**Kick-off: blanking panel for an empty blade bay**

Customers often run our blade chassis partly filled. An open half-width bay short-circuits the cooling air and lets radio noise out. We need a passive blanking panel for one bay, 50,000 a year.

**The bay (fixed)**
- Opening 203.6 to 204.6 mm wide. Flat shelf, with the roof 51.0 to 51.4 mm above it; both are bare steel.
- Flat front rim, 5 mm wide on each side. There is no stop deeper in the bay.
- Right wall: from 1 to 8 mm above the shelf it is recessed 10 mm, from the rim to 35 mm back. One upright web interrupts the recess. It is 4.5 to 4.8 mm thick, with its back face 12.0 mm behind the rim. Products may bear on it.
- Other hardware begins 145 mm behind the rim. The rack door leaves 20 mm in front of it.

**Targets**
- Close at least 95% of the bay's section to air.
- Touch the roof over at least 80% of its width, with no more than 10 mm between contacts. The chassis must still pass EN 55032 class A.
- Fit and remove from the aisle with the rack running, without tools or loose parts. Anyone in the aisle must see whether the panel is secured.
- A panel that has stood for years can stick. It must come free against 250 N with no more than 40 N at the hand. Whatever is grasped must take 40 N anywhere along it.
- 50 swaps in ten years without losing contact.
- Mass under 0.9 kg, since customers order them by the carton.
- Inlet air 10 to 35 °C. Any plastic must be UL 94 V-0.
- Space for a 15 × 11 mm badge, 0.3 mm thick, on the front.

**Cost:** works cost under 8 euros, packed. This is an accessory that earns nothing while it sits there, so spend only where a target needs it.

Processes and suppliers are open.

The designer's answer:

## What the bay asks for

Positions are in mm from the middle of the panel's face at shelf level: x to the right, y into the chassis, z up.

Air and radio noise need different things. Air needs area closed, while radio noise needs short gaps and sure metal contact. The roof height varies by 0.4, so the roof contact must be springy.

The hand load sets the mechanism. Freeing 250 N with 40 N needs a ratio of at least 250 / 40 = 6.3. The 40 N may also act at the far end of whatever is grasped, and every piece back to the web must carry the result.

## Plate, open tray or closed box

| Layout | For | Against |
|---|---|---|
| Flat plate on the rim | lightest, cheapest | the rim offers no threads, and nothing guides the plate |
| Face with an open tray | guided by the shelf | any slot for a mechanism leads straight into the chassis |
| Closed box | guided, and a slot leads into the box, not straight into the chassis | most sheet |

I take the box: 203 wide, 50 high and 128 deep. With 1.6 of total side play it can yaw by only about 1.6 / 128, or 0.7 degrees. Each 10 mm of depth costs about 40 g, so I stop well short of the 145 limit.

The box is two folded pieces. The shell is face, top and rear wall; the tray is floor and side walls. Four tabs on the face reach 3.2 beyond each side and stop the panel on the rim. With the panel hard against one wall, the far tabs still overlap the rim by 1.6.

Sheet is 1.0 thick. Going to 1.2 would add about 140 g and put the 0.77 kg panel over 0.9 kg.

## Getting 250 N from a light pull

A plain handle leaves all 250 N to the hand. A jacking screw of M3 would need 26 turns for 13 mm. A lever against the bay's web does it in one swing.

The lever turns about an upright rivet at x = 88, y = 11 and runs left under the face to a grip. From pivot to grip end is 154. The fork that straddles the web bears 13.5 to 19 from the pivot, so the ratio at the grip's end is at least 154 / 19 = 8.

- **Fork.** Its gap is 5.0 for a web of up to 4.8. The rear tooth pulls the panel in and the front tooth pushes it out, over about 13 mm.
- **Opening.** At 48 degrees the rear tooth lies 0.6 inside the panel's side and passes the web. The front tooth still stands out. It meets the web on the way in and starts the lever closing.
- **End stops.** Shut, the grip's foot lands on the face. Open, the lever's heel meets a tab lanced from the floor.
- **Pivot load.** 40 × 154 / 13.5 + 40 is about 500 N. On the 5 mm rivet tail in 1 mm floor that is 100 MPa.

The lever slides on a glide, a flat emboss 0.9 high in the floor. This also makes a hollow for the rivet's rolled tail, which stays 0.3 above the shelf. A wave washer under the rivet's head gives friction, so the lever stays where it is left.

## A lock that shows its state

A plastic catch is cheaper but looks much the same open or shut. I use a captive M3 thumbscrew through the lever into a blind nut behind the face. Its spring pushes the knob out by 4.5 when released, which can be seen from the aisle. Home, its tip is 3.1 inside the nut's thread, 2.4 of that at full diameter.

The grip cranks forward to leave 9.2 behind its pad for fingers. The released knob is the outermost point, 17.5 ahead of the rim.

## Closing the roof seam

| Contact | Verdict |
|---|---|
| Conductive foam | takes a set under years of pressure and drags on each swap |
| Fingers lanced from the top | stiffness goes with thickness cubed: 1.0 sheet is 8,000 times as stiff as 0.05 strip |
| Separate spring strip | soft, but costs one more piece |

The strip has 40 arched fingers at 4.75 pitch and stands 1.9 above the top. The roof presses it by 0.5 to 0.9, or 26 to 47%. Hooks snap into 14 pairs of slots, so there is no glue to insulate the joint. I estimate up to 35 N of finger force, to be tested. At friction 0.3 on roof and shelf, the drag is 0.3 × (35 + 35 + 8), or 23 N.

The same force presses the bare floor on the shelf and closes the bottom seam.

## Materials and processes at 50,000 a year

Cost decides the sheet. Galvanised coil needs no plating afterwards, and rivets leave the zinc whole where welds would burn it. Only the visible face is painted; contact faces stay bare.

| Piece | Material | Process | What it asks of the shape |
|---|---|---|---|
| Shell | DX51D galvanised, 1.0 | progressive die; top and rear wall folded on a brake; face powder coated | inside radii 0.8, reliefs at corners and tabs |
| Tray | DX51D galvanised, 1.0 | progressive die; side walls folded on a brake | shallow emboss, drawn before its hole is pierced |
| Finger strip | 301 stainless spring steel, 0.05 | fine progressive die | slits 0.45, overbend for springback |
| Lever | S500MC, 1.5 | progressive die, tumbled, zinc plated | bend radius 2.25, rounded teeth |
| Grip | PC-ABS V0 | moulded over the lever | 0.6 degree draft, at least 1 of cover |
| Pivot rivet | C10C | cold headed, zinc plated | hollow tail to roll over |

Folding the deep walls on a brake keeps the dies small and avoids a tall forming tool.

Bought parts are the captive screw, a clinch nut for 1 mm sheet, a 12.6 × 10 × 0.2 wave washer and 12 countersunk blind rivets, all of one size. Their heads lie below the surface, so they don't scrape the bay's walls.

## Order of assembly

1. Clinch the nut into the tray's front flange.
2. Mould the grip on the lever, then flare the captive screw into the lever's leg.
3. Slide the lever into the tray from the front. Add washer and pivot rivet, and roll the tail.
4. With the lever open, nest tray and shell. Set the side and ear rivets, then the face rivets (the right one with the lever shut) and the rear ones.
5. Press the finger strip straight down until it snaps in.
6. Try the panel in a gauge bay and check continuity.

## Check against the brief

| Target | Verdict |
|---|---|
| 95% closed to air | Met, about 97%. In the largest bay, side gaps leave 82 mm², strip ends 21 and slits 25, out of 10,500; the hook slots let up to 130 more through the box, and corner reliefs add a little |
| Roof contact 80%, gaps to 10 | Met: 40 × 4.3 / 204.6 = 84% without the slits; gaps are 0.45 between fingers and at most 8.3 at a side wall |
| EN 55032 class A | To be tested |
| No tools or loose parts, state visible | Met; knob moves 4.5 |
| 250 N freed with 40 N | Missed so far; to be tested. Before friction, 250 × 18.3 / 154 = 30 N at the grip's end and 250 × 18.3 / 132 = 35 N at the pad's middle; the one-sided push also rubs the panel on the bay's walls, which at friction 0.3 could take the pull past 40 N. The sides need thin, slippery V-0 pads where they rub; their friction, wear and fit in the narrowest bay's 0.6 of side play have to be worked out, and they add cost |
| 40 N anywhere on the grip | Met on paper: about 350 MPa in the leg and 440 where the tongue leaves it, against a yield of 500; to be tested (below) |
| 50 swaps | To be tested |
| 145 behind, 20 ahead of the rim | Met: 128.6 and 17.5 |
| Under 0.9 kg | Met, 0.77 kg |
| 10 to 35 °C, V-0 | Temperature met: PC-ABS keeps its shape to about 80 °C. V-0 not shown: the grade still has to be chosen, with a UL listing at the grip's thinnest cover, about 1.0 |
| Badge | Met: recess 16 × 12 × 0.4 |
| Under 8 euros | Not costed; every piece, the pads, the side contacts, assembly and packing must be priced before release. Coated coil, one rivet size, small dies and a painted face only all serve it |

Weak spots, all still open:

- **Side seams.** They have no fingers. The tabs may touch the rim, but nothing presses them there, so each side can act as a slot some 50 long. This is the main risk in the emission test. Spring contacts between face and rim, which the lever keeps pressed, have to be worked out before release; the model has none yet.
- **Lever's leg.** 40 N at the grip's end twists its bend with 40 × 60 = 2,400 N·mm. On a 16.7 × 1.5 section that is about 200 MPa in shear, equal to 350 in tension. At the leg's edge, where the tongue to the crank begins, 40 × 51.5 / (12.5 × 1.5² / 6) is about 440 MPa if the steel works alone; the plastic round it takes a share. S355, with a yield of 355, would have almost nothing to spare at the leg's corner and fall 85 short at the tongue. A thicker lever would use up the 0.4 clearance under the face. So the lever is S500MC, whose yield of 500 lies above both figures; it costs a little more, and its bends have to be tried.
- **Strip hooks.** If all the spread goes to one side at half compression, I estimate only 0.1 of hold under the top. Snapping in also takes the hooks close to a permanent set. Both need testing, once the barbs' reach and the strain of snapping in have been worked out.
- **Screw tip.** Released, it clears the face by only 0.15. The tolerances of screw, leg and paint have to be added up, and the screw shortened if they exceed that.

The model that follows still has bare sides. I won't release it until the pads and side contacts are in and the panel has passed every test named above.

design.py (build123d, millimetres) builds the pieces and their assembly, and ends with product, the parts list, where each made piece names the folder of its shop programs. Its other words: bodies: what moves as one, the first standing still; joins: how the copies of a body hold; joints: a tree, each at 0 in the pose drawn; holds_by: the pair that keeps a setting, or hand, or load; flexible: thin and springy; stops: copies that meet at the end of a range; springs: their two ends; order: each copy with the way it comes from, and how far; show: about six seconds of the product at work; set: formed after fitting; part_of: the larger machine; yearly: how many are made in a year; spec: the ratings, loads, sizes and flows of such a product; tools: tool points with their payload.

FILE: design.py
"""Blank for one half-width bay of a blade chassis, with ejector lever, captive thumbscrew and shielding fingers."""
from math import cos, radians, sin, tan

from build123d import *


# Shell and tray: the origin is under the middle of the face, on the bay's shelf
WIDTH, HEIGHT, DEPTH = 203, 50, 128  # the chassis maker's own half-width bay
T, R = 1.0, 0.8  # sheet and inside bend radius
FIT = 0.15  # room on each side where shell and tray nest, which the rivets draw shut
CORNER, EASE = 2, 0.5  # radii of handled corners, and of slots and the side walls' top corners
BEND, STACK = T + R, 2 * T + FIT
FACE_X = WIDTH / 2 - BEND  # where the side bends of face and floor begin
TOP_X = FACE_X - T - FIT  # the top's corner reliefs run in as far as its flanges' bends
SHELL_LOW = 1  # skirt and rear wall stand clear of the shelf
FACE_LOW, SKIRT_END = 3.8, -16  # right of the skirt, face and front flange are cut back for the lever
RETURN_TOP, RETURN_END = 47.6, 4  # the face's edges are turned back
TAB_ZS, TAB_W, TAB_TIP, TAB_CORNER = (12, 34.5), 6, 104.7, 1
TAB_STEP, JOGGLE, RELIEF = 1.6, 45, 1.5
FLANGE_INSET, FLANGE_LOW = 3, 36  # the top's flanges inside the side walls
SIDE_Y, SIDE_TOP = (4.5, 124.5), 49.8
FLOOR_Y, NOTCH_END = 3, 30  # the floor's edge under the lever, and the right wall's notch for the fork
GLIDE_AT, GLIDE_L, GLIDE_W, GLIDE_H, GLIDE_R = (41.5, 13), 110, 14, 0.9, 4  # emboss that carries the lever and shuts the slot under it
FRONT_TOP, EAR_END = 19, 17  # the tray's front flange, and its ear inside the right wall
LIP_X, LIP_TOP, LAP_X, LAP_Z = 88, 12, 88.5, (2.3, 48)  # the floor's rear lip, and the side walls' laps that shut the rear corners
STOP_W, STOP_L, STOP_REACH = 5, 4, 28  # lance whose edge stops the lever's heel

# Blind rivets 3.2 x 6, countersunk 120 degrees (IFI 114, 1/8 in); the heads lie just under the surface
RIVET_D, RIVET_HOLE, RIVET_HEAD, RIVET_SINK, RIVET_CONE, RIVET_BORE = 3.2, 3.3, 5.5, 5.8, 120, 2
INNER_HOLE, RIVET_BULB = 3.4, 4.6
RIVET_Z, FACE_RIVET_XS = 10, (-93.5, 3, 93.5)
SIDE_RIVET_YS, SIDE_RIVET_Z, EAR_RIVET_Y = (28, 112), 42.5, 11
LIP_RIVET, LAP_RIVET = (45, 7), (93.5, 25)  # x and z

# Finger strip and its slots
FINGERS, FINGER_PITCH, HOOK_EVERY, SLIT = 40, 4.75, 3, 0.45
STRIP_Y, STRIP_T, ARCH_HALF, SLIT_HALF, ARCH_SLOPE, CROWN_R = 16.3, 0.05, 3.6, 3.1, 33, 2.5
HOOK_HALF, HOOK_TIP, HOOK_R = 3.75, 2, 0.25  # the barbs stay under the top when the arch is half flattened
NOSE_HALF, NOSE_W, NOSE_DEEP, BARB_ROOM = 4.5, 0.6, 5, 0.15  # each hook's nose finds its slot, and the barb rises from it as a lead-in
SLOT_L, SLOT_W, SLOT_ROWS = 5.5, 2, 9.2
HOOKS, HOOK_PITCH, HOOK_W = FINGERS // HOOK_EVERY + 1, HOOK_EVERY * FINGER_PITCH, FINGER_PITCH - SLIT
STRIP_L = FINGERS * FINGER_PITCH - SLIT
BARB = [(NOSE_HALF, -NOSE_DEEP), (NOSE_HALF - NOSE_W, -NOSE_DEEP), (HOOK_TIP, -T - BARB_ROOM)]

# Lever: the origin is the pivot, on its underside
PIVOT_X, PIVOT_Y, PIVOT_HOLE, SWING = 88, 11, 9.7, 48
LEVER_Z, LEVER_T, LEVER_R, LEVER_EASE = T + GLIDE_H, 1.5, 2.25, 0.75
ARM_END = 8.7
HEEL_ROOT, HEEL_X = (-30, 12), 7  # the arm widens into a heel, whose flank meets the stop squarely
FRONT_TOOTH, REAR_TOOTH, GULLET = (18.8, -9.3, -4.5), (21, 0.5, 5.5), 12  # reach, front flank, rear flank
TOOTH_HEEL, TOOTH_NOSE = 16, -7  # the front tooth tapers to its nose
CREST_X, CREST_R = 14.8, 2.5  # its crowned flank rolls on the bay's keeper and pushes along the bay
SCREW_X, SCREW_Z, LEG_Y = -5.7, 12.5, -3.75  # the thumbscrew's axis, and the leg's front face
LEG_LEFT, LEG_RIGHT, LEG_UP, LEG_DOWN = -9, 7.7, 6.5, 6  # about that axis
TONGUE_X, TONGUE_Y, TONGUE_END = -12.5, -11, -50  # the leg runs on through the grip's crank and pad
KEY_D, KEY_XS = 4, (-33, -44)  # holes that key the grip

# Pivot rivet, semi-tubular; the rim of its head keeps the lever level and the washer from being crushed
PIVOT_D, PIVOT_HEAD, PIVOT_HEAD_H, RIM_BORE, RIM_PLAY = 9.5, 16.5, 1.5, 13, 0.15
TAIL_D, TAIL_BORE, TAIL_HOLE, ROLL_D, ROLL_H = 5, 3.5, 5.1, 7.5, 0.6
WASHER_OD, WASHER_ID, WASHER_T, WASHER_H = 12.6, 10, 0.2, 0.8  # wave washer at its working height

# Grip: the origin is on the thumbscrew's axis, where the foot meets the face
GRIP_H, GRIP_LEFT, GRIP_RIGHT, DRAFT = 16, -60.5, 9, 0.6
FOOT_T, PAD_BACK, PAD_FRONT, PAD_TIP, PAD_CURL = 4.9, -9.2, -13.2, -4.5, 6.5
CRANK_FRONT, CRANK_BACK, CRANK_ANGLE, CRANK_R = -11.1, -13.2, 60, (1.5, 4.5)
FOOT_CORNERS, GRIP_EDGE = (0.8, 2.5), 0.4
TIP_T, CURL_T, CURL_INSIDE = 3, 3.5, 3.5  # the pad's end curls back toward the face
BADGE_X, BADGE_W, BADGE_H, BADGE_DEEP = -44.5, 16, 12, 0.4
WELL_D, WELL_MOUTH = 10.8, 11.8
BACK_WELL = 8.5  # room for the flaring tool
PIN_D, PIN_XS = 3, (-25, -38.5)  # the mould's pins steady the tongue from behind

# Thumbscrew, a flare-in captive panel screw: z runs outward from the leg's front face
THREAD, PITCH, THREAD_L, SCREW_L, TRAVEL = 3, 0.5, 8, 15, 4.5  # ISO metric M3
KNOB_D, KNOB_TOP, KNOB_EDGE, KNOB_RING = 11.2, 14.3, 0.5, 9.4
KNURL_L, KNURL_TEETH, KNURL_DEEP = 6.5, 36, 0.25
KNOB_BORE, SKIRT_T, SKIRT_R, SKIRT_HOLE = 9.6, 0.8, 0.4, 7.2
HEAD_D, HEAD_H, HEAD_PLAY = 7, 1.5, 0.2
FLANGE_D, FLANGE_H, NECK_D, NECK_L = 9, 1.4, 4, 4
CROSS_L, CROSS_W, CROSS_DEEP, CROSS_SLOPE, CROSS_CORE = 4, 0.7, 2.2, 26.5, 2.2  # ISO 4757 type H, no. 1
FERRULE_D = 6.8
FERRULE_BORE, FERRULE_LIP, FERRULE_LIP_H, SEAT_H = 5.4, 8.6, 0.7, 0.8
SPIGOT_D, SPIGOT_HOLE, SPIGOT_BORE, FLARE_D, FLARE_H = 5.4, 5.6, 4.2, 6.8, 0.5
SPRING_D, SPRING_WIRE, SPRING_FREE = 5.1, 0.4, 15
FACE_HOLE, NUT_HOLE, NUT_SHANK, NUT_THREAD = 4, 4.2, 0.9, 5.3  # blind self-clinching nut M3
NUT_D, NUT_H, NUT_BARREL, NUT_L = 6.35, 1.6, 3.8, 8.5
FLANGE_Z = KNOB_TOP - HEAD_H - FLANGE_H
FERRULE_H = FLANGE_Z - TRAVEL
SPRING_L = FLANGE_Z - SEAT_H

FROM_FRONT = (Align.CENTER, Align.MIN, Align.MIN)
UPWARD = (Align.CENTER, Align.CENTER, Align.MIN)
RETURNS = list(zip([FACE_LOW, *(z + TAB_W / 2 + RELIEF for z in TAB_ZS)], [*(z - TAB_W / 2 - RELIEF for z in TAB_ZS), RETURN_TOP]))
STOP_AT = (PIVOT_X + Vector(HEEL_ROOT).rotate(Axis.Z, SWING).X - STOP_W / 2, PIVOT_Y + STOP_REACH + STOP_L / 2)
FACE_RIVETS = [Plane((x, 0, RIVET_Z), z_dir=(0, -1, 0)).location for x in FACE_RIVET_XS]
SIDE_RIVETS = [Plane((s * WIDTH / 2, y, SIDE_RIVET_Z), z_dir=(s, 0, 0)).location for s in (-1, 1) for y in SIDE_RIVET_YS]
EAR_RIVET = Plane((WIDTH / 2, EAR_RIVET_Y, RIVET_Z), z_dir=(1, 0, 0)).location
REAR_RIVETS = [Plane((s * x, DEPTH, z), z_dir=(0, 1, 0)).location for s in (-1, 1) for x, z in (LIP_RIVET, LAP_RIVET)]
RIVETS_AT = [*SIDE_RIVETS, EAR_RIVET, *FACE_RIVETS, *REAR_RIVETS]


def bent(points, t=T, r=R):
    """Section of a sheet t thick along its middle line, with inside radius r."""
    with BuildSketch() as sheet:
        with BuildLine():
            FilletPolyline(*points, radius=r + t / 2)
        trace(line_width=t)
    return sheet.sketch


def rounded(*corners):
    """Outline through corners (x, y) or (x, y, radius)."""
    with BuildSketch() as outline:
        Polygon(*[c[:2] for c in corners], align=None)
        for x, y, radius in (c for c in corners if len(c) == 3):
            fillet(outline.vertices().sort_by_distance((x, y, 0))[0], radius)
    return outline.sketch


def turned(*corners):
    """Solid of revolution about z, from corners (r, z) or (r, z, radius)."""
    with BuildPart() as body:
        with BuildSketch(Plane.XZ):
            add(rounded(*corners))
        revolve(axis=Axis.Z)
    return body.part


def make_shell():
    mid, edge, flange = T / 2, WIDTH / 2 - T / 2, TOP_X + R + T / 2
    tab_root = FACE_X + (R + mid) * tan(radians(JOGGLE / 2))
    with BuildPart() as shell:
        with BuildSketch(Plane.YZ):  # face and top
            add(bent([(mid, FACE_LOW), (mid, HEIGHT - mid), (DEPTH - mid, HEIGHT - mid), (DEPTH - mid, SHELL_LOW)]))
        extrude(amount=TOP_X, both=True)
        fillet(shell.edges().filter_by(Axis.Y).filter_by_position(Axis.Y, DEPTH - T, DEPTH).group_by(Axis.Z)[0], CORNER)
        with BuildSketch(Plane.XZ):  # skirt beside the lever
            add(rounded((-FACE_X, FACE_LOW), (-FACE_X, SHELL_LOW, CORNER), (SKIRT_END, SHELL_LOW, CORNER), (SKIRT_END, FACE_LOW)))
        extrude(amount=-T)
        with BuildSketch(Plane.XZ.offset(-FLANGE_INSET)):  # the top's flanges
            add(bent([(-flange, FLANGE_LOW), (-flange, HEIGHT - mid), (flange, HEIGHT - mid), (flange, FLANGE_LOW)]))
        extrude(amount=2 * FLANGE_INSET - DEPTH)
        fillet(shell.edges(Select.LAST).filter_by(Axis.X).group_by(Axis.Z)[0], CORNER)
        with Locations((0, 0, FACE_LOW)):
            Box(2 * FACE_X, T, RETURN_TOP - FACE_LOW, align=FROM_FRONT)
        for low, high in RETURNS:  # turned-back edges, between the tabs
            with BuildSketch(Plane.XY.offset(low)):
                add(bent([(-edge, RETURN_END), (-edge, mid), (edge, mid), (edge, RETURN_END)]))
            extrude(amount=high - low)
        with BuildSketch(*[Plane.XY.offset(z) for z in TAB_ZS]):  # stop tabs
            add(bent([(TOP_X, mid), (tab_root, mid), (tab_root + TAB_STEP / tan(radians(JOGGLE)), mid - TAB_STEP), (TAB_TIP, mid - TAB_STEP)]))
            mirror(about=Plane.YZ)
        extrude(amount=TAB_W / 2, both=True)
        fillet([e for e in shell.edges().filter_by(Axis.Y) if abs(e.center().X) > TAB_TIP - 0.01], TAB_CORNER)
        with BuildSketch(Plane.XY.offset(HEIGHT)), Locations((0, STRIP_Y)), GridLocations(HOOK_PITCH, SLOT_ROWS, HOOKS, 2):
            RectangleRounded(SLOT_L, SLOT_W, EASE)
        extrude(amount=-T, mode=Mode.SUBTRACT)
        with Locations(*FACE_RIVETS, *REAR_RIVETS):
            CounterSinkHole(RIVET_HOLE / 2, RIVET_SINK / 2, T, RIVET_CONE)
        with Locations(*SIDE_RIVETS):
            Hole(INNER_HOLE / 2, STACK)
        with Locations(Plane.XZ), Locations((SCREW_X, SCREW_Z)):
            Hole(FACE_HOLE / 2, T)
    return shell.part


def make_tray():
    mid, side, ear = T / 2, WIDTH / 2 - T / 2, TOP_X + R + T / 2
    front, rear = STACK - mid, DEPTH - STACK + mid
    with BuildPart() as tray:
        with BuildSketch(Plane.XZ.offset(-SIDE_Y[0])):  # side walls; the flat floor slides on the shelf
            add(bent([(-side, SIDE_TOP), (-side, mid), (side, mid), (side, SIDE_TOP)]))
        extrude(amount=SIDE_Y[0] - SIDE_Y[1])
        fillet(tray.edges().filter_by(Axis.X).group_by(Axis.Z)[-1], EASE)
        with Locations((FACE_X, 0, 0)):  # notch for the fork
            Box(BEND, NOTCH_END, FACE_LOW, align=Align.MIN, mode=Mode.SUBTRACT)
        with Locations((0, FLOOR_Y, 0)):
            Box(2 * FACE_X, SIDE_Y[0] - FLOOR_Y, T, align=FROM_FRONT)
        fillet(tray.edges().filter_by(Axis.Z).sort_by_distance((FACE_X, FLOOR_Y, mid))[0], CORNER)
        with BuildSketch(Plane.YZ.offset(-FACE_X)):  # front flange
            add(bent([(front, FRONT_TOP), (front, mid), (SIDE_Y[0], mid)]))
        extrude(amount=FACE_X + SKIRT_END)
        with BuildSketch(Plane.XY.offset(FACE_LOW)):  # it bridges the lever and ends in the ear
            add(bent([(SKIRT_END, front), (ear, front), (ear, EAR_END)]))
        extrude(amount=FRONT_TOP - FACE_LOW)
        fillet(tray.edges().filter_by(Axis.X).filter_by_position(Axis.Y, EAR_END - mid, EAR_END + mid), CORNER)
        with BuildSketch(Plane.YZ):  # rear lip
            add(bent([(SIDE_Y[1], mid), (rear, mid), (rear, LIP_TOP)]))
        extrude(amount=LIP_X, both=True)
        fillet(tray.edges().filter_by(Axis.Y).filter_by(lambda e: e.length < 1.1 * T).filter_by_position(Axis.Z, LIP_TOP, FRONT_TOP), CORNER)
        with BuildSketch(Plane.XY.offset(LAP_Z[0])):  # laps
            add(bent([(side, SIDE_Y[1]), (side, rear), (LAP_X, rear)]))
            mirror(about=Plane.YZ)
        extrude(amount=LAP_Z[1] - LAP_Z[0])
        fillet([e for e in tray.edges().filter_by(Axis.Y) if abs(abs(e.center().X) - LAP_X) < 0.01], CORNER)
        for z, mode in ((LEVER_Z, Mode.ADD), (GLIDE_H, Mode.SUBTRACT)):  # glide; it is drawn without its radii
            with BuildSketch(Plane.XY.offset(z)), Locations(GLIDE_AT):
                RectangleRounded(GLIDE_L, GLIDE_W, GLIDE_R)
            extrude(amount=-GLIDE_H, taper=-45, mode=mode)
        with Locations(*SIDE_RIVETS, EAR_RIVET):
            CounterSinkHole(RIVET_HOLE / 2, RIVET_SINK / 2, T, RIVET_CONE)
        with Locations(*FACE_RIVETS, EAR_RIVET, *REAR_RIVETS), Locations((0, 0, mid - STACK)):
            Hole(INNER_HOLE / 2, mid + FIT / 2)
        with Locations(Plane.XZ), Locations((SCREW_X, SCREW_Z)):
            Hole(NUT_HOLE / 2, STACK)
        with Locations((PIVOT_X, PIVOT_Y, LEVER_Z)):
            Hole(TAIL_HOLE / 2, LEVER_Z)
        with Locations(STOP_AT):  # stop; its root is drawn without the bend's radius
            Box(STOP_W, STOP_L, T, align=UPWARD, mode=Mode.SUBTRACT)
            with Locations((0, -STOP_L / 2)):
                Box(STOP_W, T, STOP_L + mid, align=UPWARD)
    return tray.part


def make_finger_strip():
    mid, slope = STRIP_T / 2, tan(radians(ARCH_SLOPE))
    apex = ARCH_HALF * slope + mid * cos(radians(ARCH_SLOPE))
    hook = [(SLIT_HALF, apex - SLIT_HALF * slope), (HOOK_HALF, apex - HOOK_HALF * slope), *BARB]
    with BuildPart() as strip:
        with BuildSketch(Plane.YZ):
            add(bent([(-ARCH_HALF, apex - ARCH_HALF * slope), (0, apex), (ARCH_HALF, apex - ARCH_HALF * slope)], STRIP_T, CROWN_R))
        extrude(amount=STRIP_L / 2, both=True)
        with BuildSketch(*[Plane.YZ.offset((i - (HOOKS - 1) / 2) * HOOK_PITCH) for i in range(HOOKS)]):
            for s in (-1, 1):
                add(bent([(s * y, z) for y, z in hook], STRIP_T, HOOK_R))
        extrude(amount=HOOK_W / 2, both=True)
        with GridLocations(FINGER_PITCH, 0, FINGERS - 1, 1):
            Box(SLIT, 2 * SLIT_HALF, apex + T, align=UPWARD, mode=Mode.SUBTRACT)
    return strip.part


def lever_outline():
    """The flat arm with its fork and heel, about the pivot."""
    (front_tip, front_a, front_b), (rear_tip, rear_a, rear_b) = FRONT_TOOTH, REAR_TOOTH
    left, heel = SCREW_X - PIVOT_X + LEG_LEFT, HEEL_ROOT[1] + (HEEL_X - HEEL_ROOT[0]) / tan(radians(SWING))
    return [(left, -PIVOT_Y), (ARM_END, -PIVOT_Y, LEVER_EASE), (ARM_END, front_a, LEVER_EASE),
            (TOOTH_HEEL, front_a, 2), (front_tip, TOOTH_NOSE, 1), (CREST_X, front_b, CREST_R), (GULLET, front_b, 2),
            (GULLET, rear_a, 2), (rear_tip, rear_a, 2), (rear_tip, rear_b, 2.5),
            (HEEL_X, rear_b, 3), (HEEL_X, heel, 1.5), (*HEEL_ROOT, 10), (left, rear_b, 5)]


def make_lever():
    mid, x, y, z = LEVER_T / 2, SCREW_X - PIVOT_X, LEG_Y - PIVOT_Y, SCREW_Z - LEVER_Z
    run = (LEG_Y + mid - TONGUE_Y) / tan(radians(CRANK_ANGLE))
    with BuildPart() as lever:
        with BuildSketch():
            add(rounded(*lever_outline()))
            Circle(PIVOT_HOLE / 2, mode=Mode.SUBTRACT)
        extrude(amount=LEVER_T)
        with BuildSketch(Plane.YZ.offset(x + LEG_LEFT)):  # the leg inside the grip's foot
            add(bent([(LEVER_T - PIVOT_Y, mid), (y + mid, mid), (y + mid, z + LEG_UP)], LEVER_T, LEVER_R))
        extrude(amount=LEG_RIGHT - LEG_LEFT)
        with BuildSketch(Plane((x, -PIVOT_Y, z - LEG_DOWN))):  # tongue
            add(bent([(LEG_LEFT, LEG_Y + mid), (TONGUE_X, LEG_Y + mid), (TONGUE_X - run, TONGUE_Y), (TONGUE_END, TONGUE_Y)], LEVER_T, LEVER_R))
        extrude(amount=LEG_DOWN + LEG_UP)
        across = lever.edges().filter_by(Axis.Y)
        fillet([*across.group_by(Axis.X)[0], across.group_by(Axis.Z)[-1].sort_by(Axis.X)[-1]], CORNER)
        fillet(lever.edges().sort_by_distance((x + LEG_LEFT, y + mid, z - LEG_DOWN))[0], LEVER_EASE)
        with Locations(Plane.XZ.offset(-y)), Locations((x, z)):
            Hole(SPIGOT_HOLE / 2, LEVER_T)
        with Locations(Plane.XZ.offset(PIVOT_Y - TONGUE_Y)), Locations([(x + key, z) for key in KEY_XS]):
            Hole(KEY_D / 2, LEVER_T)
    return lever.part


def grip_back():
    """The grip's back in plan, from the foot to the tip of the pad."""
    run = -PAD_BACK / tan(radians(CRANK_ANGLE))
    return [(CRANK_BACK, 0, CRANK_R[1]), (CRANK_BACK - run, PAD_BACK, CRANK_R[0]), (GRIP_LEFT + CURL_T, PAD_BACK, CURL_INSIDE), (GRIP_LEFT + TIP_T, PAD_TIP)]


def make_grip_body():
    """The grip before the lever's leg and the wells are taken out."""
    run, lean = (-PAD_FRONT - FOOT_T) / tan(radians(CRANK_ANGLE)), (PAD_TIP - PAD_FRONT) * tan(radians(2 * DRAFT))
    with BuildPart() as body:
        with BuildSketch(Plane.XZ):  # seen from the front
            add(rounded((GRIP_LEFT - 1, -GRIP_H / 2), (GRIP_RIGHT, -GRIP_H / 2, FOOT_CORNERS[0]), (GRIP_RIGHT, GRIP_H / 2, FOOT_CORNERS[1]), (GRIP_LEFT - 1, GRIP_H / 2)))
        extrude(amount=1 - PAD_FRONT, taper=DRAFT)
        with BuildSketch():  # foot, crank and pad
            add(rounded((GRIP_RIGHT + 1, 0), *grip_back(), (GRIP_LEFT, PAD_TIP), (GRIP_LEFT + lean, PAD_FRONT, PAD_CURL),
                        (CRANK_FRONT - run, PAD_FRONT, CRANK_R[1]), (CRANK_FRONT, -FOOT_T, CRANK_R[0]), (GRIP_RIGHT + 1, -FOOT_T)))
        extrude(amount=GRIP_H, both=True, mode=Mode.INTERSECT)
        front = [edge for face in body.faces() if face.normal_at().Y < -0.015 for edge in face.edges()]
        fillet([edge for edge in front if front.count(edge) == 1 and edge.center().X > GRIP_LEFT + 0.01], GRIP_EDGE)  # the front's rim
        with BuildSketch(Plane.XZ.offset(-PAD_FRONT)), Locations((BADGE_X, 0)):
            RectangleRounded(BADGE_W, BADGE_H, 0.6)
        extrude(amount=-BADGE_DEEP, taper=3, mode=Mode.SUBTRACT)
    return body.part

def grip_wells():
    """The well that the knob sinks into; then those from behind, to the leg and to the tongue."""
    leg_back, tongue_back = -LEG_Y - LEVER_T, -TONGUE_Y - LEVER_T / 2
    front = turned((0, leg_back), (SPIGOT_HOLE / 2, leg_back), (SPIGOT_HOLE / 2, -LEG_Y), (WELL_D / 2, -LEG_Y), (WELL_MOUTH / 2, FOOT_T), (0, FOOT_T))
    back = turned((0, 0), (BACK_WELL / 2 + 0.1, 0), (BACK_WELL / 2, leg_back), (0, leg_back))
    pin = turned((0, -PAD_BACK), (PIN_D / 2 + 0.1, -PAD_BACK), (PIN_D / 2, tongue_back), (0, tongue_back))
    return [Rot(X=90) * well for well in (front, back, *[Pos(X=x) * pin for x in PIN_XS])]


def lever_in_grip():
    return Pos(PIVOT_X - SCREW_X, PIVOT_Y, LEVER_Z - SCREW_Z) * make_lever()

def make_grip():
    with BuildPart() as grip:
        add(make_grip_body())
        add([*grip_wells(), lever_in_grip()], mode=Mode.SUBTRACT)
    return grip.part


def pivot_profile(*tail):
    """The pivot rivet from the floor of its bore over head, rim and shoulder, and on through the tail under the glide."""
    seat, rim = LEVER_T + WASHER_H, LEVER_T + RIM_PLAY
    top = seat + PIVOT_HEAD_H
    return [(TAIL_BORE / 2, -T / 2), (0, 0), (0, top), (PIVOT_HEAD / 2 - 0.4, top), (PIVOT_HEAD / 2, top - 0.4), (PIVOT_HEAD / 2, rim), (RIM_BORE / 2 + 0.2, rim),
            (RIM_BORE / 2, seat), (PIVOT_D / 2, seat), (PIVOT_D / 2, 0.2), (PIVOT_D / 2 - 0.2, 0), (TAIL_D / 2, 0), *tail]


def make_pivot_rivet():
    end = -T - ROLL_H
    return turned(*pivot_profile((TAIL_D / 2, -T), (ROLL_D / 2, -T), (ROLL_D / 2, end, 0.5), (TAIL_BORE / 2, end, ROLL_H)))


def make_ferrule():
    lip, end = FERRULE_H - FERRULE_LIP_H, -LEVER_T - FLARE_H
    return turned((SPIGOT_BORE / 2, SEAT_H), (FERRULE_BORE / 2, SEAT_H), (FERRULE_BORE / 2, FERRULE_H), (FERRULE_LIP / 2, FERRULE_H), (FERRULE_LIP / 2, lip),
                  (FERRULE_D / 2, lip), (FERRULE_D / 2, 0), (SPIGOT_D / 2, 0), (SPIGOT_D / 2, -LEVER_T), (FLARE_D / 2, -LEVER_T), (FLARE_D / 2, end), (SPIGOT_BORE / 2, end, FLARE_H))


def make_knob():
    lip, seat, hole, ring = FERRULE_H - FERRULE_LIP_H, KNOB_TOP - HEAD_H, (HEAD_D + HEAD_PLAY) / 2, KNOB_TOP - 0.2
    with BuildPart() as knob:
        add(turned((KNOB_BORE / 2, FLANGE_Z - 0.6), (FLANGE_D / 2, FLANGE_Z), (FLANGE_D / 2, seat), (hole, seat), (hole, KNOB_TOP),
                   (KNOB_RING / 2, KNOB_TOP), (KNOB_RING / 2 + 0.2, ring), (KNOB_D / 2 - KNOB_EDGE, ring), (KNOB_D / 2, ring - KNOB_EDGE),
                   (KNOB_D / 2, lip - SKIRT_T, SKIRT_R + SKIRT_T), (SKIRT_HOLE / 2, lip - SKIRT_T), (SKIRT_HOLE / 2, lip), (KNOB_BORE / 2, lip, SKIRT_R)))
        with BuildSketch(Plane.XY.offset(KNOB_TOP)), PolarLocations(KNOB_D / 2, KNURL_TEETH):
            RegularPolygon(KNURL_DEEP, 4)
        extrude(amount=-KNURL_L, mode=Mode.SUBTRACT)
    return knob.part


def make_screw():
    """The screw about the underside of its flange."""
    top, cone = FLANGE_H + HEAD_H, (NECK_D - THREAD) / 2 / tan(radians(30))
    root = CROSS_L / 2 - CROSS_DEEP * tan(radians(CROSS_SLOPE))
    with BuildPart() as screw:
        add(turned((0, -SCREW_L), (THREAD / 2 - 0.4, -SCREW_L), (THREAD / 2, 0.7 - SCREW_L), (THREAD / 2, -NECK_L - cone), (NECK_D / 2, -NECK_L), (NECK_D / 2, 0),
                   (FLANGE_D / 2, 0), (FLANGE_D / 2, FLANGE_H), (HEAD_D / 2, FLANGE_H), (HEAD_D / 2, top - 0.2), (HEAD_D / 2 - 0.2, top), (0, top)))
        with BuildSketch(Plane.XZ, Plane.YZ):  # the recess' wings and core
            Polygon((-CROSS_L / 2, top), (-root, top - CROSS_DEEP), (root, top - CROSS_DEEP), (CROSS_L / 2, top), align=None)
        extrude(amount=CROSS_W / 2, both=True, mode=Mode.SUBTRACT)
        with BuildSketch(Plane.XY.offset(top)):
            RegularPolygon(CROSS_CORE / 2, 4)
        extrude(amount=-CROSS_DEEP, taper=5.75, mode=Mode.SUBTRACT)
    return screw.part


def make_spring():
    with BuildPart() as spring:
        Cylinder(SPRING_D / 2, SPRING_L, align=UPWARD)
        Hole(SPRING_D / 2 - SPRING_WIRE)
    return spring.part


def make_rivet():  # drawn as one with the stub of its mandrel
    """Blind rivet as set through two sheets."""
    head, sink = [(d - RIVET_SINK) / 2 / tan(radians(RIVET_CONE / 2)) for d in (RIVET_HEAD, RIVET_D)]
    return turned((RIVET_BORE / 2, head), (RIVET_HEAD / 2, head), (RIVET_D / 2, sink), (RIVET_D / 2, -STACK), (RIVET_BULB / 2, -STACK, 0.4),
                  (RIVET_BULB / 2, -STACK - RIVET_D, 1.5), (0, -STACK - RIVET_D), (0, -STACK - T), (RIVET_BORE / 2, -STACK - T))


def make_clinch_nut():
    return turned((THREAD / 2, -NUT_SHANK), (NUT_HOLE / 2, -NUT_SHANK), (NUT_HOLE / 2, 0), (NUT_D / 2, 0), (NUT_D / 2, NUT_H), (NUT_BARREL / 2, NUT_H),
                  (NUT_BARREL / 2, NUT_L, 0.5), (0, NUT_L), (0, NUT_L - 1), (THREAD / 2, NUT_L - 2))


def make_wave_washer():
    wave, turns = (WASHER_H - WASHER_T) / 2, [radians(a) for a in range(0, 360, 10)]
    rims = [Edge.make_spline([(d / 2 * cos(a), d / 2 * sin(a), wave + wave * cos(3 * a)) for a in turns], periodic=True) for d in (WASHER_ID, WASHER_OD)]
    with BuildPart() as washer:
        extrude(Face.make_surface_from_curves(*rims), amount=WASHER_T, dir=(0, 0, 1))
    return washer.part


if __name__ == "__main__":
    rivet = make_rivet()
    pivot = Pos(PIVOT_X, PIVOT_Y, LEVER_Z)
    thumbscrew = Location((SCREW_X, LEG_Y, SCREW_Z), (90, 0, 0))
    assembly = Compound(children=[
        Location() * make_shell(),  # Shell-1
        Location() * make_tray(),  # Tray-1
        Pos(0, STRIP_Y, HEIGHT) * make_finger_strip(),  # Finger strip-1
        *[place * rivet for place in RIVETS_AT],  # Blind rivet
        Location((SCREW_X, STACK, SCREW_Z), (-90, 0, 0)) * make_clinch_nut(),  # Clinch nut-1
        pivot * make_pivot_rivet(),  # Pivot rivet-1
        pivot * Pos(Z=LEVER_T) * make_wave_washer(),  # Wave washer-1
        pivot * make_lever(),  # Lever-1
        Pos(SCREW_X, 0, SCREW_Z) * make_grip(),  # Grip-1
        thumbscrew * make_ferrule(),  # Ferrule-1
        thumbscrew * Pos(Z=SEAT_H) * make_spring(),  # Spring-1
        thumbscrew * Pos(Z=FLANGE_Z) * make_screw(),  # Screw-1
        thumbscrew * make_knob(),  # Knob-1
    ])

RIVETS = [f"Blind rivet-{i + 1}" for i in range(len(RIVETS_AT))]
HOME = 360 * TRAVEL / PITCH
CAPTIVE = f"captive panel screw M3, flare-in, knurled knob {KNOB_D}, travel {TRAVEL}, with return spring 0.36 N/mm, free length {SPRING_FREE}"
product = {
    "name": "Blade bay blank",
    "yearly": 50000,
    "part_of": "blade server chassis",
    "pieces": {
        "Shell": {"folder": "shell", "material": "galvanised steel DX51D", "finish": "#cecece paint"},  # only the face is painted, the rest is bare zinc
        "Tray": {"folder": "tray", "material": "galvanised steel DX51D", "finish": "zinc steel"},
        "Finger strip": {"folder": "finger_strip", "material": "stainless spring steel 301", "finish": "stainless steel", "flexible": True},
        "Lever": {"folder": "lever", "material": "structural steel S500MC", "finish": "zinc steel"},
        "Grip": {"folder": "grip", "material": "PC-ABS V0", "finish": "#2b2b2b plastic"},
        "Pivot rivet": {"folder": "pivot_rivet", "material": "cold-heading steel C10C", "finish": "zinc steel", "set": True},
        "Ferrule": {"bought": CAPTIVE, "material": "mild steel", "finish": "nickel", "grams": 1, "set": True},
        "Spring": {"bought": CAPTIVE, "material": "stainless steel", "finish": "stainless steel", "grams": 0.1},
        "Screw": {"bought": CAPTIVE, "material": "stainless steel", "finish": "stainless steel", "grams": 2,
                  "threads": [{"male": True, "d": THREAD, "pitch": PITCH, "from": [0, 0, -SCREW_L], "to": [0, 0, THREAD_L - SCREW_L]}]},
        "Knob": {"bought": CAPTIVE, "material": "aluminium", "finish": "aluminium", "grams": 0.9},
        "Blind rivet": {"bought": "steel blind rivet 3.2 x 6, countersunk, head 5.5, grip 1.6 to 3.2", "material": "mild steel", "finish": "zinc steel", "grams": 0.5, "set": True},
        "Clinch nut": {"bought": "blind self-clinching nut M3, for 1 mm sheet", "material": "mild steel", "finish": "zinc steel", "grams": 0.6,
                       "threads": [{"male": False, "d": THREAD, "pitch": PITCH, "from": [0, 0, -NUT_SHANK], "to": [0, 0, NUT_THREAD - NUT_SHANK]}]},
        "Wave washer": {"bought": "wave spring washer for bearing 624, 12.6 x 10 x 0.2, 15 N", "material": "spring steel", "finish": "bright steel", "grams": 0.072, "flexible": True},
    },
    "bodies": {"frame": ["Shell-1"], "lever": ["Lever-1", "Grip-1", "Ferrule-1", "Spring-1"], "thumbscrew": ["Screw-1", "Knob-1"]},
    "joins": [
        ["Clinch nut-1", "Tray-1", "press"],  # clinched: the sheet flows round a serrated ring into an undercut, both drawn plain
        ["Ferrule-1", "Lever-1", "stake"],  # flared behind the leg
        ["Pivot rivet-1", "Tray-1", "stake"], ["Finger strip-1", "Shell-1", "snap"], ["Grip-1", "Lever-1", "overmould"],
    ],
    "joints": [
        {"name": "lever", "type": "hinge", "on": "frame", "moves": "lever", "at": [PIVOT_X, PIVOT_Y, LEVER_Z], "axis": [0, 0, 1], "range": [0, SWING],
         "holds_by": ["Wave washer-1", "Lever-1"]},
        # pushed against its spring until the tip meets the nut, and screwed only from there
        {"name": "thumbscrew", "type": "screw", "on": "lever", "moves": "thumbscrew", "at": [SCREW_X, LEG_Y, SCREW_Z], "axis": [0, 1, 0], "pitch": PITCH, "range": [0, HOME]},
    ],
    "stops": [{"joint": "lever", "at": 0, "between": ["Grip-1", "Shell-1"]}, {"joint": "lever", "at": SWING, "between": ["Lever-1", "Tray-1"]},
              {"joint": "thumbscrew", "at": 0, "between": ["Knob-1", "Ferrule-1"]}, {"joint": "thumbscrew", "at": HOME, "between": ["Screw-1", "Ferrule-1"]}],
    "springs": [{"copy": "Spring-1", "from": ["lever", [SCREW_X, LEG_Y - SEAT_H, SCREW_Z]], "to": ["thumbscrew", [SCREW_X, LEG_Y - FLANGE_Z, SCREW_Z]]}],
    "order": [
        {"group": "handle", "steps": [
            {"put": ["Lever-1"]}, {"put": ["Grip-1"], "from": [0, 0, 1], "travel": 25},  # moulded round leg and tongue, not slid on
            {"put": ["Ferrule-1", "Spring-1", "Screw-1", "Knob-1"], "from": [0, -1, 0], "travel": 15}]},
        {"group": "pivot", "steps": [{"put": ["Pivot rivet-1"]}, {"put": ["Wave washer-1"], "from": [0, 0, -1], "travel": 10}]},
        {"put": ["Tray-1"]},
        {"put": ["Clinch nut-1"], "from": [0, 1, 0], "travel": 10},
        {"put": ["@handle"], "from": [0, -1, 0], "travel": 65},
        {"put": ["@pivot"], "from": [0, 0, 1], "travel": 55},
        {"put": ["Shell-1"], "from": [0, 0, 1], "travel": 55},  # the lever stands open for the shell and its rivets
        *[{"put": [name], "from": list(Plane(place).z_dir), "travel": 15} for name, place in zip(RIVETS, RIVETS_AT)],
        {"put": ["Finger strip-1"], "from": [0, 0, 1], "travel": 10},
    ],
    "show": [{"move": {"lever": SWING}, "seconds": 1.5}, {"move": {"lever": 0}, "seconds": 1.5},
             {"move": {"thumbscrew": HOME}, "seconds": 2}, {"move": {"thumbscrew": 0}, "seconds": 1.5}],
    "spec": {"size": [214, 146, 52], "grams": 770, "watts": 0,
             "swap": {"pull": [0, -1, 0], "grip": "Grip-1", "release": "lever", "tools": False, "undo": ["Screw-1"]},
             "loads": [{"joint": "lever", "newtons": 40}]},
}
